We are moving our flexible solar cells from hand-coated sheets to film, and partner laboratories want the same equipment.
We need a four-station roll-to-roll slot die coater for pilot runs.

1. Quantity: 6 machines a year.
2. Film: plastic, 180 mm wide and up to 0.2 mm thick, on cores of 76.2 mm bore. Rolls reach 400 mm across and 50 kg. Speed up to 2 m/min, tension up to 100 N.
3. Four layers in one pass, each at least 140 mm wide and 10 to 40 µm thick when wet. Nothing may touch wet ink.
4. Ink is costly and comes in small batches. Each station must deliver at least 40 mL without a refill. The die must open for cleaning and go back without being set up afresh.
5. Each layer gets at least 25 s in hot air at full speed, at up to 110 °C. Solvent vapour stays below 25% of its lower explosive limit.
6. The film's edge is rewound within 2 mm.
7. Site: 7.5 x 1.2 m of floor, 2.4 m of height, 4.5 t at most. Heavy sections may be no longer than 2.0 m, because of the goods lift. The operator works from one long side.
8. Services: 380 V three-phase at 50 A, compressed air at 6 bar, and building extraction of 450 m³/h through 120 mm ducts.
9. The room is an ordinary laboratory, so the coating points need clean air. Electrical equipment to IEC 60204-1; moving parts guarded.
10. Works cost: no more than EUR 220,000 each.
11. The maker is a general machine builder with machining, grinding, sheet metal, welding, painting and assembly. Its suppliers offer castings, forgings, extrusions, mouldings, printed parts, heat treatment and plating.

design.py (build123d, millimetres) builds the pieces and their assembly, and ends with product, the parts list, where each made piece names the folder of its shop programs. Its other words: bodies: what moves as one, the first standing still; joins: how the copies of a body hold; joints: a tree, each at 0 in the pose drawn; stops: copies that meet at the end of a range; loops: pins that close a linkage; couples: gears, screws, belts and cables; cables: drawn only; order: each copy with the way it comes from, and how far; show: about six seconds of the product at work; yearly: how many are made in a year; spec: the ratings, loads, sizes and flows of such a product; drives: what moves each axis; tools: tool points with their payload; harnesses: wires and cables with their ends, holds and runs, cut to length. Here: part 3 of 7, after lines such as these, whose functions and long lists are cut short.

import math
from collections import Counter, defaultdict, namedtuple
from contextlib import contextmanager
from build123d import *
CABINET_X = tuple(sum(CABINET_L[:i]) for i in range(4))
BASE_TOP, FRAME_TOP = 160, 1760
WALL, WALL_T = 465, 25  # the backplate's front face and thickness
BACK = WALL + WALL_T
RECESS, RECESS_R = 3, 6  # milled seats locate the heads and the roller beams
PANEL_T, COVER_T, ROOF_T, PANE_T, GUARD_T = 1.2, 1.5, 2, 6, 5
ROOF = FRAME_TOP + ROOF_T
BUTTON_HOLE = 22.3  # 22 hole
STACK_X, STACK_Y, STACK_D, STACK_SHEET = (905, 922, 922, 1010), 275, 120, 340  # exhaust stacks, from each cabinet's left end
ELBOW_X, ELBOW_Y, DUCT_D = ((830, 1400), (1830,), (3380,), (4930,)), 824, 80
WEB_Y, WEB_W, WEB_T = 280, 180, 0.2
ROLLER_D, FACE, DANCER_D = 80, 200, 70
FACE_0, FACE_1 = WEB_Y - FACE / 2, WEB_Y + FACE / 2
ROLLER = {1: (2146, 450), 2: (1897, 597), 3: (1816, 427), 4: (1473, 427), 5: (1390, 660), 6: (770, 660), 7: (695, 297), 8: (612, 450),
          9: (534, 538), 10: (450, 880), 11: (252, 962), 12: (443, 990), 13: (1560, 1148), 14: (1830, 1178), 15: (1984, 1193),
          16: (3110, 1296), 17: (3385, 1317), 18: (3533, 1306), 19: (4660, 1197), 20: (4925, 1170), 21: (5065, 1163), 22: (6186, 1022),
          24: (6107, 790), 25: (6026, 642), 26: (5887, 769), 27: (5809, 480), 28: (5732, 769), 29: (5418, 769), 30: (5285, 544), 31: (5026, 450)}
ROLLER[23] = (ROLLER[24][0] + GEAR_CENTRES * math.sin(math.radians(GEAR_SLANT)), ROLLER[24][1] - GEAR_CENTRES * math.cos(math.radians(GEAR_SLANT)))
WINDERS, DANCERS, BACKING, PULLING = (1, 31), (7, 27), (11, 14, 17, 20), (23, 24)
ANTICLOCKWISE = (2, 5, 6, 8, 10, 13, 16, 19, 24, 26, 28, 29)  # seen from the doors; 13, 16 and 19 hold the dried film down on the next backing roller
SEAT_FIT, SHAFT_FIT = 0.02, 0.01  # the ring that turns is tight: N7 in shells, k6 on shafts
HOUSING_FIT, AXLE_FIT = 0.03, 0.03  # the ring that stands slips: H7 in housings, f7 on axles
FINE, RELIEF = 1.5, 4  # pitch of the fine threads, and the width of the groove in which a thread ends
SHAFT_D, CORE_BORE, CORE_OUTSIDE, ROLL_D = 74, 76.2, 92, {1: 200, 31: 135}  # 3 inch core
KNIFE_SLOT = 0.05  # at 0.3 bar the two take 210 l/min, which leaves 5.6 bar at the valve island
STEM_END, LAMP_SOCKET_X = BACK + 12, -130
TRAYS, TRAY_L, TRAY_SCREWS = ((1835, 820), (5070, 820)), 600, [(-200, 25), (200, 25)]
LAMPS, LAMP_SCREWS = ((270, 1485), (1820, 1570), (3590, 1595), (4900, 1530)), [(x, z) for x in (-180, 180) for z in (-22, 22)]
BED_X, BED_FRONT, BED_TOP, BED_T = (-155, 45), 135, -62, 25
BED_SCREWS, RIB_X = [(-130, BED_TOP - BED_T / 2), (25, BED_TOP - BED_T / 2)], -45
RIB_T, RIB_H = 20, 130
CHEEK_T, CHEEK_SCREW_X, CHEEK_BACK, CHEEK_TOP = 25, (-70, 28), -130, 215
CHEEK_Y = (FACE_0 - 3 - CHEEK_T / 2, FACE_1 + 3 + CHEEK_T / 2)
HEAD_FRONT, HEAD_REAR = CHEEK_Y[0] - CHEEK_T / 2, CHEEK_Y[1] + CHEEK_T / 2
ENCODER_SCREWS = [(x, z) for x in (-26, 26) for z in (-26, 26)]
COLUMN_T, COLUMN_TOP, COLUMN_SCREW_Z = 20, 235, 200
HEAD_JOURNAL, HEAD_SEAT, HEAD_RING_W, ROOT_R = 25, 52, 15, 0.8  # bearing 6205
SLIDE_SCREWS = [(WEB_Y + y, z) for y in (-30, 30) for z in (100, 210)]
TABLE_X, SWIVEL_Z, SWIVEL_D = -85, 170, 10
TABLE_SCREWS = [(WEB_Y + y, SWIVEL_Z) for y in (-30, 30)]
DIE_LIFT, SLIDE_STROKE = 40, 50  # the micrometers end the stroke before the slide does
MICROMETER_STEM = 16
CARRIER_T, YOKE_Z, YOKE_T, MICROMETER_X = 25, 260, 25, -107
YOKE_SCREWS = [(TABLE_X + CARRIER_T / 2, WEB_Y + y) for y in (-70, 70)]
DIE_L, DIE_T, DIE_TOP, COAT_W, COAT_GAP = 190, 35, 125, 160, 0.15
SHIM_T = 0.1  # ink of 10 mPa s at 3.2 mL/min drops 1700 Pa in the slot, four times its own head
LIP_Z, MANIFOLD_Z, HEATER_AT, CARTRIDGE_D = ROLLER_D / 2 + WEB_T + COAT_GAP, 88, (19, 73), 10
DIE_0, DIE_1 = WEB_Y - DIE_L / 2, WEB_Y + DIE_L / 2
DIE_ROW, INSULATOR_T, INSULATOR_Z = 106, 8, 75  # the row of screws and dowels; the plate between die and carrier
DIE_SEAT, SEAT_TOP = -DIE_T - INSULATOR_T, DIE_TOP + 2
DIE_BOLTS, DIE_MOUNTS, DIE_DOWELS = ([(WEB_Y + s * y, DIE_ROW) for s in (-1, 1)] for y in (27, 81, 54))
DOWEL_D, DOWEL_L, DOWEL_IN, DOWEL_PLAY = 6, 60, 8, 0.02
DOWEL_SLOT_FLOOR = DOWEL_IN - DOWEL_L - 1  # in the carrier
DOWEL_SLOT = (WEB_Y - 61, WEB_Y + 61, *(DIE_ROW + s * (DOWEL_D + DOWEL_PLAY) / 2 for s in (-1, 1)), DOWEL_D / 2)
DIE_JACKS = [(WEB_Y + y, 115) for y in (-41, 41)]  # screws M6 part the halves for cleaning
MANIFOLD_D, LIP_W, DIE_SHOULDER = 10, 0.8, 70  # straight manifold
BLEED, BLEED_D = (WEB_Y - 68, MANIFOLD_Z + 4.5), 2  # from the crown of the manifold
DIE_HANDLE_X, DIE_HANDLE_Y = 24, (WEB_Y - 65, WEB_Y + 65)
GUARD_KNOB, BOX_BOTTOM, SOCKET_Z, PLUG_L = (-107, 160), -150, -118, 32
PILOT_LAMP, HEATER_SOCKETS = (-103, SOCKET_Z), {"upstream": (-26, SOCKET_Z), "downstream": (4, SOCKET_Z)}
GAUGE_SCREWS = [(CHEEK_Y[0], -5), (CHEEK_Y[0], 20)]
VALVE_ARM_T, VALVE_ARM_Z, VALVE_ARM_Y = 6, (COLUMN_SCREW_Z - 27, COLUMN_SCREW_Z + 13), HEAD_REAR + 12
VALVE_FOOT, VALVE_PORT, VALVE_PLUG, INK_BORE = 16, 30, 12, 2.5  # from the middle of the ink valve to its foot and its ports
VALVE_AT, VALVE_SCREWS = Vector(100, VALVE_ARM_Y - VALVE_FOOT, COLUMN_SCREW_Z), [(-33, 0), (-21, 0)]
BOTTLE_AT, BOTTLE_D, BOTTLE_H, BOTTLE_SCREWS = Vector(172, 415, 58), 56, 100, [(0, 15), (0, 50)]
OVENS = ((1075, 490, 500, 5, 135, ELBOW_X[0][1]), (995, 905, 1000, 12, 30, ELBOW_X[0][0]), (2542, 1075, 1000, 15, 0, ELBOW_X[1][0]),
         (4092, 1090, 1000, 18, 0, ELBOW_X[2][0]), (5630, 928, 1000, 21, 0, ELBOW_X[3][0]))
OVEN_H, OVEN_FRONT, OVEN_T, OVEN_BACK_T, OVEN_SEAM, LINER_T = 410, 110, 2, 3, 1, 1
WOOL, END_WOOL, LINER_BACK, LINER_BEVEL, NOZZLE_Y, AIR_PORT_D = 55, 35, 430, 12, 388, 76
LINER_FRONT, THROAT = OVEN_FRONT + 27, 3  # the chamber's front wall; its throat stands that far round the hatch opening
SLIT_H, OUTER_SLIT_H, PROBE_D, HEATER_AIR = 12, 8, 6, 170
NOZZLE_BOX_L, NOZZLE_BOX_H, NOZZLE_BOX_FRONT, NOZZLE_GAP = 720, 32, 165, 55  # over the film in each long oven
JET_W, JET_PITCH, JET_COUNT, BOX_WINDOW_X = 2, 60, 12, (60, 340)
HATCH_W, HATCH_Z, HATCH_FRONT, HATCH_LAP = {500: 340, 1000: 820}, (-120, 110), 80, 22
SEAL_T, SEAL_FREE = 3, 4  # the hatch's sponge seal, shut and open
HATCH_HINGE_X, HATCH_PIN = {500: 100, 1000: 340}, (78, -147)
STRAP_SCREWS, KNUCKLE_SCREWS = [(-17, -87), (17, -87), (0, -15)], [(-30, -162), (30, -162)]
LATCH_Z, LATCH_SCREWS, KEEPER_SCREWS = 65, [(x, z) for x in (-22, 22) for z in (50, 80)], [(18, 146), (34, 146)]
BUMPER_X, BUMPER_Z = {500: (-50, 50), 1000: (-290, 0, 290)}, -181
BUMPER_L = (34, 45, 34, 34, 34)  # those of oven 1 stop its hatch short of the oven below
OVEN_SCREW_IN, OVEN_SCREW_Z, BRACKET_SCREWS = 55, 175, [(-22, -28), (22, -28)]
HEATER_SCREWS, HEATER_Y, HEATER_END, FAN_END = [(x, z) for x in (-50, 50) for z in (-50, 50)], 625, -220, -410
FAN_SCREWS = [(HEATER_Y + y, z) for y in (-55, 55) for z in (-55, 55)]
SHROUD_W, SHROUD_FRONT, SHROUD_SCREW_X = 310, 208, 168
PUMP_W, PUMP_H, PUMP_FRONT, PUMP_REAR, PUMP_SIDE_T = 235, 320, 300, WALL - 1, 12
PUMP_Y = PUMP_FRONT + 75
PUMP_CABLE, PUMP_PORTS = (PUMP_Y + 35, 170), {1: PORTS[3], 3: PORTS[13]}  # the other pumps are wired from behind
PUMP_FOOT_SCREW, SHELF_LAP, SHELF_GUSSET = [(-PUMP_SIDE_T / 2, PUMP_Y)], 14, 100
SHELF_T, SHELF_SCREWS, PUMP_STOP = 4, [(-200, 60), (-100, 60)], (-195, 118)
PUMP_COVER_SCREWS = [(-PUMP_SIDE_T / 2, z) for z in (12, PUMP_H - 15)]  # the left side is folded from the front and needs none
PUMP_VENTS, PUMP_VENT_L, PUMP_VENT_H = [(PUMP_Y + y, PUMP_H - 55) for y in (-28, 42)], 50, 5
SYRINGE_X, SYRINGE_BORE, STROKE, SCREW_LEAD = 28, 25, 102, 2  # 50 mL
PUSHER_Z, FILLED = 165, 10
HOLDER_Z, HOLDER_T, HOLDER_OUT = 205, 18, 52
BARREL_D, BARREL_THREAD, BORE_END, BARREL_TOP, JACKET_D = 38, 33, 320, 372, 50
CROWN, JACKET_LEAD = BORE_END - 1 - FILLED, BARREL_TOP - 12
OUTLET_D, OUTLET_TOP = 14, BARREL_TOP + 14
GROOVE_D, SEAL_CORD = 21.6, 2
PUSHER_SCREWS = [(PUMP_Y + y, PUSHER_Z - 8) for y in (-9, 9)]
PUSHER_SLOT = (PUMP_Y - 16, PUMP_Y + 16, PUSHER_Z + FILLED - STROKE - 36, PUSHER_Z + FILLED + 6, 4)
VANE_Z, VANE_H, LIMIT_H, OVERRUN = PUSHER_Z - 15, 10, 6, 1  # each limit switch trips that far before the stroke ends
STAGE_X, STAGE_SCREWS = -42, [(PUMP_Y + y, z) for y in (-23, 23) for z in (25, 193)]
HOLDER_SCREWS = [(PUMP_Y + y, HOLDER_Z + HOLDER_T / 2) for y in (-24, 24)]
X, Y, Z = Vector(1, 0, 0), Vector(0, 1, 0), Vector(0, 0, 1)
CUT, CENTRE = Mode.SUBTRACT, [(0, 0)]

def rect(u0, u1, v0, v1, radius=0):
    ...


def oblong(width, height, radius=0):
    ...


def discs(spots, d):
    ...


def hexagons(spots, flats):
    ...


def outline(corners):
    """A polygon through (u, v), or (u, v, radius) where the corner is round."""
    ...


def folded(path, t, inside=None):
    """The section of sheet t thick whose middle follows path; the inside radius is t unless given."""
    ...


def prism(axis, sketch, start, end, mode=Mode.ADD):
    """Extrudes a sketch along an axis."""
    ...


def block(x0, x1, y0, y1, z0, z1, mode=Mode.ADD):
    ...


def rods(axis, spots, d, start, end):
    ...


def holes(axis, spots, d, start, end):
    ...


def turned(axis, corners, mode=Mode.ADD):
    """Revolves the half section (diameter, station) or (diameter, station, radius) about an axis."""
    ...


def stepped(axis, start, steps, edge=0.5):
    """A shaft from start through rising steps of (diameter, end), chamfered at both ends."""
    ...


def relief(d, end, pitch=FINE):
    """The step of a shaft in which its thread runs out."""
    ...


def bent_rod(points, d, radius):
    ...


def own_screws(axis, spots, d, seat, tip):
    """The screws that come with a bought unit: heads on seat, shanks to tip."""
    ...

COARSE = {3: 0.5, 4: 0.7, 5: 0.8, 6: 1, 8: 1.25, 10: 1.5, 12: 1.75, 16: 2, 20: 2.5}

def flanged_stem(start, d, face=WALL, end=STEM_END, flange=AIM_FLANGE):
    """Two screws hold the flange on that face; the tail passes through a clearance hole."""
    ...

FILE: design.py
def make_edge_sensor(*mounting):
    edge = WEB_Y + WEB_W / 2
    with BuildPart() as sensor:
        prism(Z, rect(-38, 38, edge - 25, edge + 45, 4), -12, 12)
        block(-15, 15, edge - 25, edge + 22, -12, 12, CUT)
        flanged_stem(edge + 44, 16, *mounting)
    return sensor.part


def make_static_bar():
    with BuildPart() as bar:
        prism(Y, oblong(36, 26, 5), 155, 415)
        rods(X, [(WEB_Y + y, 0) for y in range(-90, 91, 30)], 8, 17, 23)
        flanged_stem(414, 16)
    return bar.part


def make_air_knife():
    with BuildPart() as knife:
        prism(Y, outline([(-25, -17, 4), (15, -17), (42, -1), (42, 1), (15, 17), (-25, 17, 4)]), WEB_Y - 110, WEB_Y + 110)
        flanged_stem(WEB_Y + 109, 20)
        holes(Y, CENTRE, 6, FACE_0, STEM_END)
        block(0, 42, FACE_0, FACE_1, -KNIFE_SLOT / 2, KNIFE_SLOT / 2, CUT)
    return knife.part


def make_drip_tray():
    """Lined with a wipe in use; its corners are left open"""
    t, front, end = 2, 105, TRAY_L / 2
    with BuildPart() as tray:
        prism(X, folded([(front + t / 2, 12), (front + t / 2, t / 2), (WALL - t / 2, t / 2), (WALL - t / 2, 40)], t), 2 * t - end, end - 2 * t)
        prism(Y, folded([(t / 2 - end, 12), (t / 2 - end, t / 2), (end - t / 2, t / 2), (end - t / 2, 12)], t), front + 2 * t, WALL - 2 * t)
        holes(Y, TRAY_SCREWS, 6.6, WALL - t, WALL)
    return tray.part


def make_work_lamp():
    with BuildPart() as lamp:
        rods(X, [(-19, 0)], 30, -220, 220)
        for x, _ in LAMP_SCREWS[::2]:
            block(x - 15, x + 15, -3, 0, -30, 30)
            block(x - 15, x + 15, -24, -3, -17, 17)
        rods(Y, [(LAMP_SOCKET_X, 0)], 12, -10, STEM_END - WALL)
        own_screws(Y, LAMP_SCREWS, 4, -3, 8)
    return lamp.part


def web_radius(n):
    """Positive where the web passes anticlockwise."""
    return (ROLL_D[n] if n in WINDERS else DANCER_D if n in DANCERS else ROLLER_D) / 2 * (1 if n in ANTICLOCKWISE else -1)


def web_spans(offset):
    """The straight runs of a line that lies offset to the right of the film's middle."""
    spans, course = [], [(Vector(ROLLER[n]), web_radius(n) + math.copysign(WEB_T / 2, web_radius(n)) + offset) for n in sorted(ROLLER)]
    for (a, ra), (b, rb) in zip(course, course[1:]):
        heading = (b - a).normalized().rotate(Axis.Z, -math.degrees(math.asin((rb - ra) / (b - a).length)))
        spans.append((a + heading.cross(Z) * ra, b + heading.cross(Z) * rb))
    return spans


def make_web():
    faces = [web_spans(s * WEB_T / 2) for s in (-1, 1)]
    with BuildPart() as web:
        with BuildSketch(mode=Mode.PRIVATE) as section:
            with BuildLine():
                for spans in faces:
                    for span in spans:
                        Line(*span)
                    for (start, end), (onward, _) in zip(spans, spans[1:]):
                        TangentArc(end, onward, tangent=end - start)
                Line(faces[0][0][0], faces[1][0][0])
                Line(faces[0][-1][1], faces[1][-1][1])
            make_face()
        prism(Y, section.sketch, WEB_Y - WEB_W / 2, WEB_Y + WEB_W / 2)
    return web.part


# ---------------------------------------------------------------- coating heads
def make_head_bed():
    """Its rear end lies in a seat of the backplate; both cheeks are set against its ledge."""
    low, ledge, rear = BED_TOP - BED_T, BED_TOP + 4, WALL + RECESS
    with BuildPart() as bed:
        prism(Y, outline([(BED_X[0], low), (BED_X[1], low), (BED_X[1], BED_TOP), (CHEEK_BACK, BED_TOP), (CHEEK_BACK, ledge), (BED_X[0], ledge)]), BED_FRONT, rear)
        holes(Y, BED_SCREWS, 10, WALL - 26, rear)
        holes(Z, [(x, y) for x in CHEEK_SCREW_X for y in CHEEK_Y], 9, low, BED_TOP)
    return bed.part


def make_head_rib(stock=0):
    """Its rear edge is milled with the bed's; stock is what the blank has there."""
    top, rear = BED_TOP - BED_T, WALL + stock
    with BuildPart() as rib:
        prism(X, outline([(200, top), (rear, top), (rear, top - RIB_H), (WALL - 40, top - RIB_H), (200, top - 25)]), -RIB_T / 2, RIB_T / 2)
    return rib.part


def make_cheek(side):
    """Carries a bearing 6205 of the backing roller; its top is hardened as the anvil of a micrometer."""
    y = CHEEK_Y[side > 0]
    inner, outer = y - side * CHEEK_T / 2, y + side * CHEEK_T / 2
    with BuildPart() as cheek:
        prism(Y, outline([(CHEEK_BACK, BED_TOP), (BED_X[1], BED_TOP), (BED_X[1], 35), (30, 50), (TABLE_X, 50, 10), (TABLE_X, CHEEK_TOP), (CHEEK_BACK, CHEEK_TOP)]), inner, outer)
        holes(Y, CENTRE, HEAD_SEAT + HOUSING_FIT, inner, inner + side * HEAD_RING_W)
        holes(Y, CENTRE, 44, inner, outer)
        holes(Z, [(x, y) for x in CHEEK_SCREW_X], 8, BED_TOP, BED_TOP + 22)
        holes(X, [(y, COLUMN_SCREW_Z)], 8, CHEEK_BACK, CHEEK_BACK + 22)
        if side < 0:
            holes(Y, ENCODER_SCREWS, 4, outer, outer + 12)
            holes(Y, [GUARD_KNOB], 6, outer, outer + 15)
            holes(X, GAUGE_SCREWS, 4, BED_X[1] - 10, BED_X[1])
    return cheek.part


def make_backing_roller():
    """Hardened, ground between centres to 0.003, and chromed."""
    journal = HEAD_JOURNAL + SHAFT_FIT
    with BuildPart() as roller:
        stepped(Y, HEAD_FRONT - 35, [(12, HEAD_FRONT + 5), (journal, FACE_0 - 3), (31, FACE_0), (ROLLER_D, FACE_1),
                                     (31, FACE_1 + 3), (journal, HEAD_REAR), (22, BACK - 2), (14, BACK + 84)])
        fillet([edge for shoulder in roller.faces().filter_by(Axis.Y) for edge in shoulder.inner_wires().edges()], ROOT_R)
    return roller.part


def make_encoder_case():
    with BuildPart() as case:
        stepped(Y, -52, [(54, -12), (88, 0)], 1)
        prism(Y, oblong(46, 46, 3), -100, -51)
        holes(Y, CENTRE, 20.1, -42, 0)
        own_screws(Y, ENCODER_SCREWS, 4, -12, 8)
    return case.part


def make_encoder_hub():
    with BuildPart() as hub:
        rods(Y, CENTRE, 20, -40, 5)
        holes(Y, CENTRE, 12, -40, 5)
    return hub.part


def make_terminal_box():
    """Under the bed's front edge: the heaters' sockets and pilot lamp, each sealed to its cables by a back shell."""
    top = BED_TOP - BED_T
    with BuildPart() as box:
        block(BED_X[0] + 5, BED_X[1], BED_FRONT, BED_FRONT + 45, BOX_BOTTOM, top)
        for left, right in ((-142, -82), (-58, 18)):
            prism(Y, rect(left, right, BOX_BOTTOM + 6, top - 6, 9), BED_FRONT + 8, BED_FRONT + 45, CUT)
        holes(Y, [PILOT_LAMP, *HEATER_SOCKETS.values()], 16, BED_FRONT, BED_FRONT + 8)
        holes(Z, [(x, CHEEK_Y[0]) for x in CHEEK_SCREW_X], 9, BOX_BOTTOM, top)
    return box.part


def make_box_device(proud):
    with BuildPart() as device:
        stepped(Y, -proud, [(20, 0), (16, 20)], 1.5)
    return device.part


def make_head_column():
    with BuildPart() as column:
        block(CHEEK_BACK - COLUMN_T, CHEEK_BACK, HEAD_FRONT, HEAD_REAR, 75, COLUMN_TOP)
        holes(X, [(y, COLUMN_SCREW_Z) for y in CHEEK_Y], 9, CHEEK_BACK - COLUMN_T, CHEEK_BACK)
        holes(X, SLIDE_SCREWS, 6, CHEEK_BACK - COLUMN_T, CHEEK_BACK)
    return column.part


def tee(base, play):
    """The section in x and y of a unit's guide, which stands out toward -x from base."""
    half = [(base, 15 - play), (base - 6 - play, 15 - play), (base - 6 - play, 21 - play), (base - 14 + play, 21 - play)]
    return half + [(u, -v) for u, v in half[::-1]]


def make_slide_body():
    """Without air its end lock holds a raised die. A lowered die is not locked: it lies on the micrometers and follows them, so the gap is set with the doors open."""
    absorber = [(TABLE_X - 25, WEB_Y)]
    with BuildPart() as body:
        block(CHEEK_BACK, TABLE_X - 15, WEB_Y - 46, WEB_Y + 46, 85, 230)
        prism(Z, outline([(u, WEB_Y + v) for u, v in tee(TABLE_X - 15, 0)]), 100 + DIE_LIFT - SLIDE_STROKE, 180 + DIE_LIFT, CUT)
        rods(X, SLIDE_SCREWS, 6, CHEEK_BACK - 12, CHEEK_BACK)
        rods(Y, [(TABLE_X - 30, 215)], 18, WEB_Y - 62, WEB_Y - 46)  # end lock
        rods(Z, absorber, 8, 60, 93)  # shock absorber, set to slow the last 5 to 5 mm/s
        rods(Z, absorber, 3, 93, 99.9)
        prism(Z, hexagons(absorber, 12), 81, 85)
    return body.part

def make_slide_table():
    with BuildPart() as table:
        block(TABLE_X - 14.97, TABLE_X, WEB_Y - 46, WEB_Y + 46, 85, 215)
        prism(Z, outline([(u, WEB_Y + v) for u, v in tee(TABLE_X - 15, 0.03)]), 100, 180)
        block(TABLE_X - 16, TABLE_X - 14, WEB_Y - 14, WEB_Y + 14, 100, 180)
        holes(X, TABLE_SCREWS, 8, TABLE_X - 13, TABLE_X)
        rods(X, [(WEB_Y, SWIVEL_Z)], SWIVEL_D - AXLE_FIT, TABLE_X, TABLE_X + 12)  # centring pin
    return table.part


def die_place(lean):
    return Rot(0, -lean, 0)


def on_die(lean, *point):
    return (die_place(lean) * Pos(*point)).position


def carrier_face(lean):
    """From the foot of the die's seat upward."""
    face, (low, high) = TABLE_X + CARRIER_T, (on_die(lean, DIE_SEAT, 0, z) for z in (INSULATOR_Z, SEAT_TOP))
    return [(low.X, low.Z), (high.X, high.Z), (face, high.Z + (face - high.X) * math.tan(math.radians(lean))), (face, YOKE_Z)]


def make_die_carrier(lean):
    """With its two screws slack it swivels on the slide's pin, until both micrometers stand on the cheeks and the lip is parallel.

    The die's dowels lie in its slot, so the die comes back to the same height after cleaning, and is free to grow along it.
    """
    face = carrier_face(lean)
    seat = Plane(die_place(lean) * Plane.YZ.offset(DIE_SEAT).location)
    with BuildPart() as carrier:
        prism(Y, outline([(TABLE_X, face[0][1]), *face, (TABLE_X, YOKE_Z)]), DIE_0, DIE_1)
        holes(X, TABLE_SCREWS, 9, TABLE_X, 0)
        holes(X, [(WEB_Y, SWIVEL_Z)], SWIVEL_D, TABLE_X, 0)
        holes(Z, YOKE_SCREWS, 8, YOKE_Z - 22, YOKE_Z)
        extrude(discs(DIE_MOUNTS, 8).moved(seat.location), -50, mode=CUT)
        extrude(rect(*DOWEL_SLOT).moved(seat.location), DOWEL_SLOT_FLOOR - DIE_SEAT, mode=CUT)
    return carrier.part


def make_die_insulator():
    """With the die at 100 C the carrier warms by 12 K and the lip sinks 0.1; the gap is trimmed hot."""
    with BuildPart() as plate:
        block(DIE_SEAT, -DIE_T, DIE_0, DIE_1, INSULATOR_Z, DIE_TOP)
        holes(X, DIE_MOUNTS, 9, DIE_SEAT, -DIE_T)
        holes(X, DIE_DOWELS, DOWEL_D + 0.5, DIE_SEAT, -DIE_T)
    return plate.part


def make_yoke():
    face, top = TABLE_X + CARRIER_T, YOKE_Z + YOKE_T
    with BuildPart() as yoke:
        prism(Y, outline([(-125, YOKE_Z), (face, YOKE_Z), (face, 215), (0, 215), (0, top), (-125, top)]), HEAD_FRONT + 1, HEAD_REAR - 1)
        holes(Z, YOKE_SCREWS, 9, YOKE_Z, top)
        holes(Z, [(MICROMETER_X, y) for y in CHEEK_Y], MICROMETER_STEM, YOKE_Z, top)
    return yoke.part


def make_micrometer():
    thimble, low, high = 54, 320, 382
    with BuildPart() as head:
        stepped(Z, CHEEK_TOP, [(10, CHEEK_TOP + 25), (MICROMETER_STEM, YOKE_Z + YOKE_T), (22, low), (thimble, high)], 1)
        for count, start, length, width in ((50, low, 5, 0.5), (10, low, 9, 0.5), (36, high - 24, 24, 1.5)):  # ticks of 0.01, long ticks, flutes
            with BuildSketch(Plane.XY.offset(start)):
                with PolarLocations(thimble / 2, count):
                    Rectangle(1, width)
            extrude(amount=length, mode=CUT)
    return head.part


def die_half(side):
    """Ground inner face and bevel, a lapped lip, the bore of a heater, and two dowels that keep the lips level."""
    inner = side * SHIM_T / 2
    prism(Y, outline([(inner, LIP_Z), (inner + side * LIP_W, LIP_Z), (side * DIE_T, DIE_SHOULDER), (side * DIE_T, DIE_TOP), (inner, DIE_TOP)]), DIE_0, DIE_1)
    holes(Y, [(side * HEATER_AT[0], HEATER_AT[1])], CARTRIDGE_D, DIE_0, DIE_1)
    holes(X, DIE_MOUNTS, 8.5, -DIE_T, DIE_T)
    holes(X, DIE_DOWELS, DOWEL_D + DOWEL_PLAY * (side > 0), 0, DOWEL_IN + 3 if side > 0 else -DIE_T)
    holes(Z, [(side * DIE_HANDLE_X, y) for y in DIE_HANDLE_Y], 4, DIE_TOP - 11, DIE_TOP)


def make_die_upstream():
    with BuildPart() as half:
        die_half(-1)
        holes(X, DIE_BOLTS, 8, -26, 0)
    return half.part


def make_die_manifold():
    """The ink enters in the middle; the manifold loses under a hundredth of what the slot does, so the coat is even."""
    feed = Vector(SHIM_T / 2, WEB_Y, MANIFOLD_Z)
    with BuildPart() as half:
        die_half(1)
        holes(X, DIE_BOLTS, 8.5, 0, DIE_T)
        holes(X, DIE_JACKS, 6, 0, DIE_T)
        with BuildSketch(mode=Mode.PRIVATE) as groove:
            SlotOverall(COAT_W, MANIFOLD_D, rotation=90)
            split(bisect_by=Plane.YZ, keep=Keep.BOTTOM)
        revolve(groove.sketch.moved(Pos(feed)), Axis(feed, Y), mode=CUT)
        holes(X, [(WEB_Y, MANIFOLD_Z)], 3, 0, DIE_T)
        holes(X, [(WEB_Y, MANIFOLD_Z), BLEED], 6, DIE_T - 11, DIE_T)
        holes(X, [BLEED], BLEED_D, 0, DIE_T)
    return half.part


def make_die_shim():
    with BuildPart() as shim:
        block(-SHIM_T / 2, SHIM_T / 2, DIE_0, DIE_1, LIP_Z, DIE_TOP)
        prism(X, rect(WEB_Y - COAT_W / 2, WEB_Y + COAT_W / 2, 0, MANIFOLD_Z + MANIFOLD_D / 2, MANIFOLD_D / 2), -1, 1, CUT)
        holes(X, DIE_BOLTS + DIE_MOUNTS, 8.5, -1, 1)
        holes(X, DIE_DOWELS, DOWEL_D + 0.1, -1, 1)
    return shim.part


def make_cartridge_heater():
    with BuildPart() as heater:
        stepped(Y, DIE_0 - 5, [(13, DIE_0), (CARTRIDGE_D, DIE_1 - 10)])
    return heater.part


def make_feed_fitting():
    with BuildPart() as fitting:
        stepped(X, -8, [(6, 0), (9, 16)])
        prism(X, hexagons(CENTRE, 11), 0, 5)
        holes(X, CENTRE, 2.5, -8, 16)
    return fitting.part


def make_bleed_valve():
    """Its knurled cap is slackened while the pump fills the manifold, until ink comes without air."""
    with BuildPart() as valve:
        stepped(X, -8, [(6, 0), (7, 8), (10, 15), (4, 21)])
        prism(X, hexagons(CENTRE, 10), 0, 5)
        holes(X, CENTRE, BLEED_D, -8, 7)
        holes(X, CENTRE, BLEED_D, 10, 21)
    return valve.part


def make_die_handle():
    x = DIE_HANDLE_X
    with BuildPart() as handle:
        bent_rod([(-x, 0, 0), (-x, 0, 48), (x, 0, 48), (x, 0, 0)], 7, 10)
        rods(Z, [(-x, 0), (x, 0)], 4, -7, 0)
    return handle.part


def make_die_guard():
    with BuildPart() as guard:
        prism(Y, rect(CHEEK_BACK - COLUMN_T, 45, DIE_TOP, YOKE_Z + YOKE_T, 5), HEAD_FRONT - GUARD_T, HEAD_FRONT)
        holes(Y, [GUARD_KNOB], 6.4, 0, HEAD_FRONT)
    return guard.part


def make_guard_knob():
    with BuildPart() as knob:
        turned(Y, [(0, -22), (26, -22, 5), (26, -10, 3), (14, -8), (14, 0), (6, 0), (6, 16), (0, 16)])
    return knob.part


def make_gap_gauge():
    """Its probe reads the yoke. It stands in front of the die, which comes out past it."""
    x, y = BED_X[1], CHEEK_Y[0]
    with BuildPart() as gauge:
        prism(Z, rect(x, x + 22, y - 12, y + 12, 2), -15, 130)
        block(x + 8, x + 16, y - 12, y - 8, 78, 130, CUT)  # guide of the indicator
        for d, out in ((6, 22), (14, 32)):  # clamp knob
            rods(Y, [(x + 12, 50)], d, y - out, y - out + 10)
        prism(X, rect(y - 10, y + 12, 70, 122, 4), x + 22, x + 42)
        prism(X, rect(y - 7, y + 9, 92, 116, 1), x + 41, x + 42, CUT)  # display
        prism(Y, outline([(x, 130), (x + 12, 130), (x + 12, 150, 6), (-22, 150), (-22, 140), (x, 140)]), y - 2, y + 10)
        for d, top in ((8, 200), (4, CHEEK_TOP)):
            rods(Z, [(-15, y + 4)], d, 150, top)
        own_screws(X, GAUGE_SCREWS, 4, x + 22, x - 7)
    return gauge.part


def make_valve_arm():
    """Under the column's rear screw; it holds the ink valve next to the die."""
    t, back = VALVE_ARM_T, CHEEK_BACK - COLUMN_T
    corner = (back - t / 2, VALVE_ARM_Y + t / 2)
    with BuildPart() as arm:
        prism(Z, folded([(corner[0], FACE_1), corner, (VALVE_AT.X + 12, corner[1])], t, 9), *VALVE_ARM_Z)
        fillet(arm.edges().filter_by(Axis.Y).group_by(Axis.X)[-1], 3)
        holes(X, [(CHEEK_Y[1], COLUMN_SCREW_Z)], 8.5, back - t, back)
        holes(Y, [(VALVE_AT.X + x, VALVE_AT.Z) for x, _ in VALVE_SCREWS], 4, VALVE_ARM_Y, VALVE_ARM_Y + t)
    return arm.part


def make_ink_valve():
    """The syringe is joined below and the die above; the port at the side draws from the ink bottle."""
    with BuildPart() as valve:
        stepped(Z, -VALVE_PORT, [(9, -18), (12, 18), (9, VALVE_PORT)])
        stepped(X, 0, [(12, 18), (9, VALVE_PORT)])
        for axis, s in ((Z, -1), (Z, 1), (X, 1)):  # union nuts
            prism(axis, hexagons(CENTRE, 11), s * (VALVE_PORT - 9), s * (VALVE_PORT - 2))
        rods(Y, CENTRE, 22, -10, VALVE_FOOT)
        prism(Y, rect(-39, 12, -12, 12, 3), VALVE_FOOT - 3, VALVE_FOOT)
        block(3, 6, -18, -4, 9, 14)  # the lever's stops
        block(-14, -9, -18, -4, -6, -3)
        holes(Y, CENTRE, VALVE_PLUG + 0.06, -10, 10)
        holes(Y, CENTRE, 15.2, 10, 12.1)
        holes(Z, CENTRE, INK_BORE, -VALVE_PORT, VALVE_PORT)
        holes(X, CENTRE, INK_BORE, 0, VALVE_PORT)
        own_screws(Y, VALVE_SCREWS, 4, VALVE_FOOT - 3, VALVE_FOOT + VALVE_ARM_T + 1)
    return valve.part


def make_valve_plug():
    """Bored as a T: a quarter turn shuts the die off and opens the syringe to the bottle."""
    with BuildPart() as plug:
        for d, start, end in ((18, -18, -10), (VALVE_PLUG, -10, 10), (15, 10, 12)):
            rods(Y, CENTRE, d, start, end)
        prism(Y, rect(-3, 3, -10, 24, 2), -24, -14)
        holes(Z, CENTRE, INK_BORE, -VALVE_PLUG, VALVE_PLUG)
        holes(X, CENTRE, INK_BORE, -VALVE_PLUG, 0)
    return plug.part


def make_ink_bottle():
    """Stands in a spring clip behind the web. The valve is turned by hand; the pump then fills with the doors shut."""
    wall, d, cap = WALL - BOTTLE_AT.Y, BOTTLE_D, BOTTLE_H - 22
    with BuildPart() as bottle:
        turned(Z, [(0, 0), (d, 0, 4), (d, 58, 10), (40, cap - 6), (40, cap), (d - 4, cap), (d - 4, BOTTLE_H, 2), (0, BOTTLE_H)])
        prism(Z, (discs(CENTRE, d + 4) & rect(-d, d, -14, d)) + rect(-8, 8, 0, wall), 25, 40)
        prism(X, outline([(0, -3), (wall, -3), (wall, 60), (wall - 3, 60), (wall - 3, 0), (0, 0)]), -10, 10)
        turned(Z, [(0, 3), (d - 5, 3), (d - 5, 56), (34, cap - 7), (34, BOTTLE_H - 6), (4, BOTTLE_H - 6), (4, 6), (0, 6)], CUT)
        holes(Z, [(0, 0), (0, -12)], INK_BORE, 4, BOTTLE_H)  # dip tube and vent
        own_screws(Y, BOTTLE_SCREWS, 4, wall - 3, wall + 8)
    return bottle.part


# ---------------------------------------------------------------- syringe pumps
def make_pump_shelf():
    """The floor of the case. Its flange stands inside, and two gussets under it bear on the backplate."""
    t, inset = SHELF_T, PUMP_SIDE_T + 2
    left, right, low = t / 2 - PUMP_W - SHELF_LAP, SHELF_LAP - t / 2, -SHELF_GUSSET
    with BuildPart() as shelf:
        prism(Y, folded([(left, low), (left, -t / 2), (right, -t / 2), (right, low)], t, 5), PUMP_FRONT, WALL)
        prism(X, outline([(PUMP_FRONT, -26), (WALL - 25, low), (PUMP_FRONT, low)]), left - t, right + t, CUT)
        block(inset - PUMP_W - t, t - inset, WALL - 4 * t, WALL, -t, 0, CUT)
        prism(X, folded([(PUMP_Y, -t / 2), (WALL - t / 2, -t / 2), (WALL - t / 2, 90)], t, 5), inset - PUMP_W, -inset)
        holes(Y, SHELF_SCREWS, 9, WALL - t, WALL)
        holes(Z, PUMP_FOOT_SCREW, 6.6, -t, 0)
    return shelf.part


def make_pump_face_plate():
    """Milled on both faces: the stage lies on one, and the syringe's holder on the other."""
    front, rear, top = PUMP_FRONT + COVER_T, PUMP_REAR, PUMP_H - COVER_T
    with BuildPart() as plate:
        prism(X, outline([(front, 0), (rear, 0), (rear, top), (front + COVER_T, top), (front, top - COVER_T)]), -PUMP_SIDE_T, 0)
        holes(Z, PUMP_FOOT_SCREW, 6, 0, 18)
        holes(Y, PUMP_COVER_SCREWS, 4, front, front + 12)
        prism(X, rect(*PUSHER_SLOT), -PUMP_SIDE_T, 0, CUT)
        holes(X, STAGE_SCREWS + HOLDER_SCREWS, 5, -PUMP_SIDE_T, 0)
    return plate.part


def make_pump_cover():
    """Front, top and left side; the backplate closes the case behind."""
    t, (y, z) = COVER_T, PUMP_CABLE
    front, top, left = PUMP_FRONT + t / 2, PUMP_H - t / 2, t / 2 - PUMP_W
    with BuildPart() as cover:
        prism(X, folded([(front, 0), (front, top), (PUMP_REAR, top)], t), 2 * t - PUMP_W, 0)
        prism(Z, folded([(0, front), (left, front), (left, PUMP_REAR)], t), 0, PUMP_H - 2 * t)
        prism(X, rect(y - 16, BACK, z - 16, z + 16, 15), -PUMP_W, t - PUMP_W, CUT)  # slips over the cables
        for vent in PUMP_VENTS:
            prism(X, Pos(vent) * oblong(PUMP_VENT_L, PUMP_VENT_H, 2), -PUMP_W, t - PUMP_W, CUT)
        holes(Y, [PUMP_STOP], BUTTON_HOLE, PUMP_FRONT, PUMP_Y)
        holes(Y, PUMP_COVER_SCREWS, 4.5, PUMP_FRONT, PUMP_Y)
    return cover.part


def make_stage_body():
    """A slotted light barrier at each end of the stroke sees the nut's vane."""
    low, high = PUSHER_Z + FILLED - STROKE - 40, PUSHER_Z + FILLED + 10
    with BuildPart() as body:
        block(STAGE_X - 30, -PUMP_SIDE_T, PUMP_Y - 30, PUMP_Y + 30, low - 16, high + 16)
        block(STAGE_X - 18, -PUMP_SIDE_T - 4, PUMP_Y - 24, PUMP_Y + 24, low, high, CUT)
        block(STAGE_X, -PUMP_SIDE_T, PUMP_Y - 17, PUMP_Y + 17, low, high, CUT)
        prism(Z, rect(STAGE_X - 28, STAGE_X + 28, PUMP_Y - 28, PUMP_Y + 28, 5), high + 16, high + 72)
        holes(Z, [(STAGE_X, PUMP_Y)], 10.1, low - 12, high + 60)
        rods(X, STAGE_SCREWS, 5, -PUMP_SIDE_T, -3)
        beams = [VANE_Z + end + s * (VANE_H / 2 - OVERRUN) for s, end in ((-1, FILLED - STROKE), (1, FILLED))]
        for z in beams:
            block(STAGE_X - 7, STAGE_X + 7, PUMP_Y - 42, PUMP_Y - 30, z - LIMIT_H / 2, z + LIMIT_H / 2)
            block(STAGE_X - 14, STAGE_X + 14, PUMP_Y - 32, PUMP_Y - 30, z - LIMIT_H / 2, z + LIMIT_H / 2)
            own_screws(Y, [(STAGE_X + x, z) for x in (-11, 11)], 3, PUMP_Y - 32, PUMP_Y - 26)
        block(STAGE_X - 2.5, STAGE_X + 2.5, PUMP_Y - 39, PUMP_Y - 24, beams[0] - 5, beams[1] + 5, CUT)
    return body.part


def make_stage_screw():
    with BuildPart() as screw:
        rods(Z, [(STAGE_X, PUMP_Y)], 10, PUSHER_Z + FILLED - STROKE - 52, PUSHER_Z + FILLED + 70)
    return screw.part


def make_stage_nut():
    with BuildPart() as nut:
        block(STAGE_X - 17.9, -PUMP_SIDE_T - 4.1, PUMP_Y - 23.9, PUMP_Y + 23.9, PUSHER_Z - 40, PUSHER_Z + 10)
        block(STAGE_X - 0.5, STAGE_X + 0.5, PUMP_Y - 38, PUMP_Y - 23, VANE_Z - VANE_H / 2, VANE_Z + VANE_H / 2)
        holes(Z, [(STAGE_X, PUMP_Y)], 10.1, 0, PUMP_H)
        holes(X, PUSHER_SCREWS, 5, -PUMP_SIDE_T - 18, 0)
    return nut.part


def make_pusher():
    with BuildPart() as pusher:
        block(-PUMP_SIDE_T - 4.1, SYRINGE_X + 16, PUMP_Y - 15, PUMP_Y + 15, PUSHER_Z - 30, PUSHER_Z)
        holes(X, PUSHER_SCREWS, 5.5, -20, 50)
        holes(Z, [(SYRINGE_X, PUMP_Y)], 8, 0, PUSHER_Z)
    return pusher.part


def make_piston():
    """The slender rod gives 60 N/mm sideways, so the seal centres the crown and no metal meets the bore."""
    d = SYRINGE_BORE - 0.3
    with BuildPart() as piston:
        stepped(Z, PUSHER_Z - 16, [(8, PUSHER_Z - 3), relief(8, PUSHER_Z, COARSE[8]), (12, PUSHER_Z + 10), (8, CROWN - 12), (d, CROWN - 5.8), (GROOVE_D, CROWN - 3), (d, CROWN)], 0.8)
    return piston.part


def make_piston_seal():
    with BuildPart() as seal:
        Torus((GROOVE_D + SEAL_CORD) / 2, SEAL_CORD / 2)
    return seal.part


def make_barrel():
    """Its mouth is screwed into the holder."""
    mouth, shoulder = HOLDER_Z, HOLDER_Z + HOLDER_T
    with BuildPart() as barrel:
        stepped(Z, mouth, [(BARREL_THREAD, shoulder - RELIEF), relief(BARREL_THREAD, shoulder), (BARREL_D, BARREL_TOP), (OUTLET_D, OUTLET_TOP)], 1)
        turned(Z, [(0, mouth), (SYRINGE_BORE + 1.5, mouth), (SYRINGE_BORE, mouth + 2), (SYRINGE_BORE, BORE_END), (0, BORE_END)], CUT)
        holes(Z, CENTRE, 5, mouth, OUTLET_TOP)
        holes(Z, CENTRE, 8, OUTLET_TOP - 16, OUTLET_TOP)  # takes the fitting of the ink tube
    return barrel.part


def make_syringe_jacket():
    with BuildPart() as jacket:
        stepped(Z, HOLDER_Z + HOLDER_T, [(JACKET_D, BARREL_TOP)], 2)
        rods(X, [(0, JACKET_LEAD)], 9, -SYRINGE_X - 5, 0)
        holes(Z, CENTRE, BARREL_D - 0.5, HOLDER_Z, BARREL_TOP)  # stretched over the barrel
    return jacket.part


def make_syringe_holder():
    with BuildPart() as holder:
        prism(Z, rect(0, HOLDER_OUT, PUMP_Y - 32, PUMP_Y + 32, 3), HOLDER_Z, HOLDER_Z + HOLDER_T)
        holes(Z, [(SYRINGE_X, PUMP_Y)], BARREL_THREAD, HOLDER_Z, HOLDER_Z + HOLDER_T)
        holes(X, HOLDER_SCREWS, 5.5, 0, HOLDER_OUT)
    return holder.part


# ---------------------------------------------------------------- ovens, about their middles
def hatch_opening(length, more=0):
    side = HATCH_W[length] / 2 - HATCH_LAP + more
    return rect(-side, side, HATCH_Z[0] + HATCH_LAP - more, HATCH_Z[1] - HATCH_LAP + more, 5 + max(more, 0))


def oven_screws(length):
    return [(s * (length / 2 - OVEN_SCREW_IN), OVEN_SCREW_Z) for s in (-1, 1)]


def both_hinges(length, spots):
    return [(s * HATCH_HINGE_X[length] + x, z) for s in (-1, 1) for x, z in spots]


def flue(k):
    """Where the exhaust leaves the roof of oven k; that of the short one passes through the oven above it."""
    return [(CABINET_X[k - 1] + STACK_X[k - 1] - OVENS[k][0] if k else 0, STACK_Y)]


def flue_holes(k, d):
    holes(Z, flue(k), d, 0, OVEN_H)
    if k == 1:
        holes(Z, [(OVENS[0][0] - OVENS[1][0], STACK_Y)], d, -OVEN_H, 0)


def oven_room(length):
    """The plan of what lies between the ends, clear of their bends."""
    side, rear, corner = length / 2 - OVEN_BACK_T, WALL - OVEN_BACK_T, 2
    half = [(side, OVEN_FRONT), (side, rear - corner), (side - corner, rear)]
    return outline(half + [(-u, v) for u, v in half[::-1]])


def make_oven_case(k):
    """Floor, front, and the roof as far as the seam through the flue."""
    length, t = OVENS[k][2], OVEN_T
    top, front = (OVEN_H - t) / 2, OVEN_FRONT + t / 2
    with BuildPart() as case:
        prism(X, folded([(STACK_Y - OVEN_SEAM, top), (front, top), (front, -top), (WALL - OVEN_BACK_T, -top)], t), -length / 2, length / 2)
        prism(Z, oven_room(length), -OVEN_H, OVEN_H, Mode.INTERSECT)
        prism(Y, hatch_opening(length), OVEN_FRONT, OVEN_FRONT + t, CUT)
        holes(Y, both_hinges(length, KNUCKLE_SCREWS) + KEEPER_SCREWS + [(x, BUMPER_Z) for x in BUMPER_X[length]], 5, OVEN_FRONT, OVEN_FRONT + t)
        flue_holes(k, STACK_D + 0.4)
    return case.part


def web_slits(k, reach, height=SLIT_H):
    """Through both ends, at the height that the film has so far from the oven's middle."""
    x, z, length, roller, *_ = OVENS[k]
    start, end = web_spans(0)[roller - 1]
    for side in (-1, 1):
        film = round(start.Y + (end.Y - start.Y) * (x + side * reach - start.X) / (end.X - start.X) - z - OVEN_H / 2)
        prism(X, rect(FACE_0, FACE_1, film - height / 2, film + height / 2, min(4, height / 2 - 1)), 0, side * length, CUT)


def make_oven_back(k):
    """The back, the rear half of the roof, and both ends with the slits for the web."""
    length, t, top = OVENS[k][2], OVEN_BACK_T, OVEN_H / 2
    end, rear, roof, relief = (length - t) / 2, WALL - t / 2, length / 2 - t - OVEN_SEAM, 2 * t + OVEN_SEAM
    with BuildPart() as back:
        prism(Z, folded([(-end, OVEN_FRONT), (-end, rear), (end, rear), (end, OVEN_FRONT)], t), -top, top)
        fillet(back.edges().filter_by(Axis.X).group_by(Axis.Y)[0], 2 * OVEN_T)
        block(-length, length, WALL - relief, WALL, top - relief, top, CUT)
        prism(X, folded([(STACK_Y, top - t / 2), (rear, top - t / 2), (rear, 0)], t), relief - length / 2, length / 2 - relief)
        block(-roof, roof, STACK_Y, WALL - relief, top - t, top)
        holes(Z, flue(k), STACK_D + 0.4, 0, top)
        web_slits(k, end, OUTER_SLIT_H)
        holes(Y, CENTRE, AIR_PORT_D + 1, 0, WALL)
        holes(Y, oven_screws(length), 6, 0, WALL)
    return back.part


def throat(length, inset):
    """Half the width, the sill and the head of the way from the hatch into the chamber."""
    lap = HATCH_LAP - THROAT + inset
    return HATCH_W[length] / 2 - lap, HATCH_Z[0] + lap, HATCH_Z[1] - lap


def make_oven_liner(k):
    """The roof and floor of the chamber with its front over and under the hatch, and the back and ends of the plenum."""
    length, t, skin = OVENS[k][2], LINER_T, OVEN_FRONT + OVEN_T
    end, top, front, rear = length / 2 - END_WOOL, OVEN_H / 2 - WOOL - t / 2, LINER_FRONT + t / 2, LINER_BACK - t / 2
    side, sill, head = throat(length, t / 2)
    section = [(skin, head), (front, head), (front, top), (rear - LINER_BEVEL, top), (rear, top - LINER_BEVEL), (rear, -top), (front, -top), (front, sill), (skin, sill)]
    with BuildPart() as liner:
        prism(X, folded(section, t), 2 * t - end, end - 2 * t)
        for s in (-1, 1):
            block(s * side, s * end, skin, front + t, sill - 1.5 * t, head + 1.5 * t, CUT)
        prism(Z, folded([(t / 2 - end, NOZZLE_Y + t), (t / 2 - end, rear), (end - t / 2, rear), (end - t / 2, NOZZLE_Y + t)], t), 2 * t - top, top - LINER_BEVEL - 2 * t)
        holes(Y, CENTRE, AIR_PORT_D + 1, NOZZLE_Y, WALL)
        flue_holes(k, STACK_D - 8)
    return liner.part


def nozzle_box_place(k):
    """Its floor lies parallel to the film."""
    x, z, _, roller, *_ = OVENS[k]
    start, end = web_spans(0)[roller - 1]
    slope = (end.Y - start.Y) / (end.X - start.X)
    return Pos(0, 0, round(start.Y + slope * (x - start.X) - z - OVEN_H / 2) + NOZZLE_GAP) * Rot(0, -round(math.degrees(math.atan(slope)), 1), 0)


def make_nozzle_box():
    """Its slots span the web and blow down on the wet coat at 7 m/s. They have a third of the area of the windows that feed it, so the jets are even from edge to edge."""
    t, end, top = LINER_T, NOZZLE_BOX_L / 2, NOZZLE_BOX_H
    nose = NOZZLE_BOX_FRONT + top / 2

    def section(inset, rear):
        return discs([(nose, top / 2)], top - 2 * inset) + rect(nose, rear, inset, top - inset)

    with BuildPart() as box:
        prism(X, section(0, NOZZLE_Y) - section(t, WALL), 3 * t - end, end - 3 * t)
        prism(Y, folded([(t / 2 - end, top - t - 0.3), (t / 2 - end, t / 2), (end - t / 2, t / 2), (end - t / 2, top - t - 0.3)], t), nose + 2 * t, NOZZLE_Y)
        block(-end, end, nose + 2 * t, NOZZLE_Y, top - t, top)
        for s in (-1, 1):  # the ends reach into the nose
            prism(X, section(t + 0.3, NOZZLE_Y) & rect(0, WALL, 3 * t, top), s * (end - t), s * end)
        with BuildSketch():
            with Locations((0, WEB_Y)), GridLocations(JET_PITCH, 0, JET_COUNT, 1):
                Rectangle(JET_W, WEB_W)
        extrude(amount=t, mode=CUT)
    return box.part


def make_nozzle_plate(k):
    """The ends of the chamber with its front beside the hatch, and the front of the plenum.
    Two windows feed the nozzle box; in the short oven, where the film is bare and level, four rows of slots blow over and under it.
    """
    length, t, skin = OVENS[k][2], LINER_T, OVEN_FRONT + OVEN_T
    end, top, front = length / 2 - END_WOOL - 2.5 * t, OVEN_H / 2 - WOOL - t, LINER_FRONT + t / 2
    side, sill, head = throat(length, t / 2)
    half = [(side, skin), (side, front), (end, front), (end, NOZZLE_Y + t / 2)]
    with BuildPart() as plate:
        prism(Z, folded(half + [(-u, v) for u, v in half[::-1]], t), -top, top)
        for low, high in ((-top, sill + t), (head - t, top)):
            block(-length, length, skin, front + 1.5 * t, low, high, CUT)
        web_slits(k, end)
        holes(Y, CENTRE, PROBE_D + 2, NOZZLE_Y, WALL)
        if k:
            for s in (-1, 1):
                window = rect(s * BOX_WINDOW_X[0], s * BOX_WINDOW_X[1], 4, NOZZLE_BOX_H - 4, 3)
                extrude(window.moved(nozzle_box_place(k) * Plane.XZ.offset(-NOZZLE_Y).location), t, dir=Y, mode=CUT)
        else:
            with BuildSketch(Plane.XZ.offset(-NOZZLE_Y)):
                with Locations((0, -85), (0, 85)), GridLocations(100, 60, length // 100 - 1, 2):
                    Rectangle(70, JET_W)
            extrude(amount=-t, mode=CUT)
    return plate.part


def make_front_lagging(length):
    side, sill, head = throat(length, 0)
    with BuildPart() as wool:
        prism(Y, oblong(length - 2 * END_WOOL, OVEN_H - 2 * WOOL) - rect(-side, side, sill, head), OVEN_FRONT + OVEN_T, LINER_FRONT)
        holes(Y, KEEPER_SCREWS, 6, OVEN_FRONT, OVEN_FRONT + 8)
    return wool.part


def make_lagging(k):
    length, front, rear = OVENS[k][2], OVEN_FRONT + 2 * OVEN_T, WALL - OVEN_BACK_T
    low, high = OVEN_T - OVEN_H / 2, OVEN_H / 2 - OVEN_BACK_T
    with BuildPart() as wool:
        prism(X, outline([(front, low), (rear, low), (rear, high - OVEN_T), (rear - OVEN_T, high), (front, high)]), -length / 2, length / 2)
        prism(Z, oven_room(length), -OVEN_H, OVEN_H, Mode.INTERSECT)
        prism(Y, oblong(length - 2 * END_WOOL, OVEN_H - 2 * WOOL), OVEN_FRONT, LINER_BACK, CUT)
        web_slits(k, (length - END_WOOL) / 2, 2 * SLIT_H)
        holes(Y, CENTRE, AIR_PORT_D + 1, NOZZLE_Y, WALL)
        holes(Y, oven_screws(length), 12, WALL - 20, WALL)
        flue_holes(k, STACK_D + 0.4)
    return wool.part


def make_hatch(length):
    t = OVEN_T
    side, low, high = (HATCH_W[length] - t) / 2, HATCH_Z[0] + t / 2, HATCH_Z[1] - t / 2
    face, rim = HATCH_FRONT + t / 2, OVEN_FRONT - SEAL_T - LINER_T
    with BuildPart() as hatch:
        prism(Z, folded([(-side, rim), (-side, face), (side, face), (side, rim)], t), low + 1.5 * t, high - 1.5 * t)
        prism(X, folded([(rim, low), (face, low), (face, high), (rim, high)], t), 1.5 * t - side, side - 1.5 * t)
        holes(Y, both_hinges(length, STRAP_SCREWS) + LATCH_SCREWS, 5, HATCH_FRONT, HATCH_FRONT + t)
    return hatch.part


def make_hatch_liner(length):
    with BuildPart() as liner:
        prism(Y, rect(-HATCH_W[length] / 2, HATCH_W[length] / 2, *HATCH_Z, 3), OVEN_FRONT - SEAL_T - LINER_T, OVEN_FRONT - SEAL_T)
    return liner.part


def make_hatch_lagging(length):
    side = HATCH_W[length] / 2 - OVEN_T
    with BuildPart() as wool:
        block(-side, side, HATCH_FRONT + OVEN_T, OVEN_FRONT - SEAL_T - LINER_T, HATCH_Z[0] + OVEN_T, HATCH_Z[1] - OVEN_T)
        chamfer(wool.faces().sort_by(Axis.Y)[0].edges(), OVEN_T)
        holes(Y, both_hinges(length, STRAP_SCREWS) + LATCH_SCREWS, 8, HATCH_FRONT, HATCH_FRONT + 8)
    return wool.part


def make_hatch_seal(length):
    with BuildPart() as seal:
        prism(Y, hatch_opening(length, 12) - hatch_opening(length, 4), OVEN_FRONT - SEAL_FREE, OVEN_FRONT)
    return seal.part


def make_hatch_knuckle():
    y, z = HATCH_PIN
    with BuildPart() as knuckle:
        prism(Y, rect(-40, 40, z - 24, z + 10, 12), OVEN_FRONT - 5, OVEN_FRONT)
        for s in (-1, 1):
            block(s * 18, s * 28, y, OVEN_FRONT - 4, z - 6, z + 6)
            rods(X, [HATCH_PIN], 15, s * 18, s * 38)
            rods(X, [HATCH_PIN], 9, s * 38, s * 44)
        rods(X, [HATCH_PIN], 7, -18, 18)
        own_screws(Y, KNUCKLE_SCREWS, 5, OVEN_FRONT - 5, OVEN_FRONT + 4)
    return knuckle.part


def make_hatch_strap():
    z = HATCH_PIN[1]
    half = [(17.9, z), (17.9, z + 38), (28, z + 58, 6), (7, z + 156, 5)]
    with BuildPart() as strap:
        prism(Y, outline(half + [(-u, *rest) for u, *rest in half[::-1]]), HATCH_FRONT - 6, HATCH_FRONT)
        prism(Y, outline([(-14, z), (14, z), (14, z + 45), (0, z + 92), (-14, z + 45)]), HATCH_FRONT - 9, HATCH_FRONT - 6)
        rods(X, [HATCH_PIN], 15, -17.9, 17.9)
        holes(X, [HATCH_PIN], 7.1, -18, 18)
        own_screws(Y, STRAP_SCREWS, 5, HATCH_FRONT - 6, HATCH_FRONT + 5)
    return strap.part


def make_latch_base():
    with BuildPart() as base:
        prism(Y, rect(-32, 32, LATCH_Z - 24, LATCH_Z + 24, 5), HATCH_FRONT - 5, HATCH_FRONT)
        for d, out in ((30, 10), (10, 22.1)):
            rods(Y, [(0, LATCH_Z)], d, HATCH_FRONT - out, HATCH_FRONT)
        rods(Y, [(0, LATCH_Z)], 18, HATCH_FRONT - 25, HATCH_FRONT - 22.1)
        rods(Y, [(-14, LATCH_Z + 14)], 6, HATCH_FRONT - 18, HATCH_FRONT)  # stop pin
        own_screws(Y, LATCH_SCREWS, 5, HATCH_FRONT - 5, HATCH_FRONT + 5)
    return base.part


def make_latch_lever():
    y, z = HATCH_FRONT - 10, LATCH_Z
    with BuildPart() as lever:
        prism(X, outline([(y, z + 68), (y - 6, z + 68), (y - 6, z + 50), (y - 12, z + 25), (y - 12, z - 22), (y - 28, z - 45, 10), (y - 28, z - 115, 3), (y - 20, z - 115, 3), (y - 20, z - 48, 6), (y, z - 24)]), -11, 11)
        holes(Y, [(0, z)], 10.1, y - 12, y)
    return lever.part

def make_latch_keeper():
    y, z = HATCH_FRONT - 16, LATCH_Z + 68
    with BuildPart() as keeper:
        prism(Y, rect(-14, 42, z + 2, z + 24, 4), OVEN_FRONT - 4, OVEN_FRONT)
        prism(X, outline([(OVEN_FRONT - 3, z + 5), (y, z + 5), (y, z - 10), (y - 2, z - 14), (y - 9, z - 14), (y - 9, z + 14, 6), (OVEN_FRONT - 3, z + 14)]), -10, 10)
        own_screws(Y, KEEPER_SCREWS, 5, OVEN_FRONT - 4, OVEN_FRONT + 4)
    return keeper.part


def hatch_swing(k):
    """Until the bend along the hatch's lower edge meets the bumpers."""
    bend = 2 * OVEN_T
    y, z = HATCH_FRONT + bend - HATCH_PIN[0], HATCH_Z[0] + bend - HATCH_PIN[1]
    reach = HATCH_PIN[0] + bend - OVEN_FRONT + BUMPER_L[k]
    return round(180 + math.degrees(math.atan2(y, z) - math.asin(reach / math.hypot(y, z))), 1)


def make_bumper(length):
    with BuildPart() as bumper:
        turned(Y, [(0, -length), (21, -length, 3), (25, 0), (5, 0), (5, 4), (0, 4)])
    return bumper.part


def make_oven_bracket():
    with BuildPart() as bracket:
        prism(X, outline([(0, 0), (-100, 0), (-100, -10), (-10, -10, 4), (-10, -45), (0, -45)]), -40, 40)
        prism(X, outline([(-5, -5), (-95, -5), (-5, -44)]), -4, 4)
        own_screws(Y, BRACKET_SCREWS, 8, -10, 14)
    return bracket.part


def make_flue_pipe(k):
    top = ROOF if k else OVENS[1][1] + WOOL
    with BuildPart() as pipe:
        prism(Z, discs(CENTRE, STACK_D) - discs(CENTRE, STACK_D - 4), 0, top - OVENS[k][1] - OVEN_H + WOOL)
    return pipe.part


def shroud_height(k):
    return FRAME_TOP - OVENS[k][1] - OVEN_H - 1


def make_flue_shroud(k):
    side, front, foot = SHROUD_W / 2, SHROUD_FRONT, WALL - PANEL_T / 2
    with BuildPart() as shroud:
        prism(Z, folded([(-side - 24, foot), (-side, foot), (-side, front), (side, front), (side, foot), (side + 24, foot)], PANEL_T), 0, shroud_height(k))
        holes(Y, [(s * SHROUD_SCREW_X, shroud_height(k) / 2) for s in (-1, 1)], 6.6, WALL - PANEL_T, WALL)
    return shroud.part


def fan_housing():
    axis = [(HEATER_Y, 0)]
    rods(X, axis, DUCT_D, FAN_END, HEATER_END)
    rods(X, axis, 200, FAN_END + 40, HEATER_END - 35)
    prism(X, rect(HEATER_Y - 68, HEATER_Y + 68, -68, 68, 8), HEATER_END - 4, HEATER_END)
    holes(X, axis, DUCT_D - 4, FAN_END, HEATER_END)
    holes(X, axis, 194, FAN_END + 43, HEATER_END - 38)
    rods(X, axis, 60, HEATER_END - 90, HEATER_END - 55)  # motor
    block(HEATER_END - 65, HEATER_END - 55, HEATER_Y - 3, HEATER_Y + 3, -98, 98)
    holes(X, axis, 10.1, HEATER_END - 90, HEATER_END - 60)
    own_screws(X, FAN_SCREWS, 6, HEATER_END - 4, HEATER_END + 10)
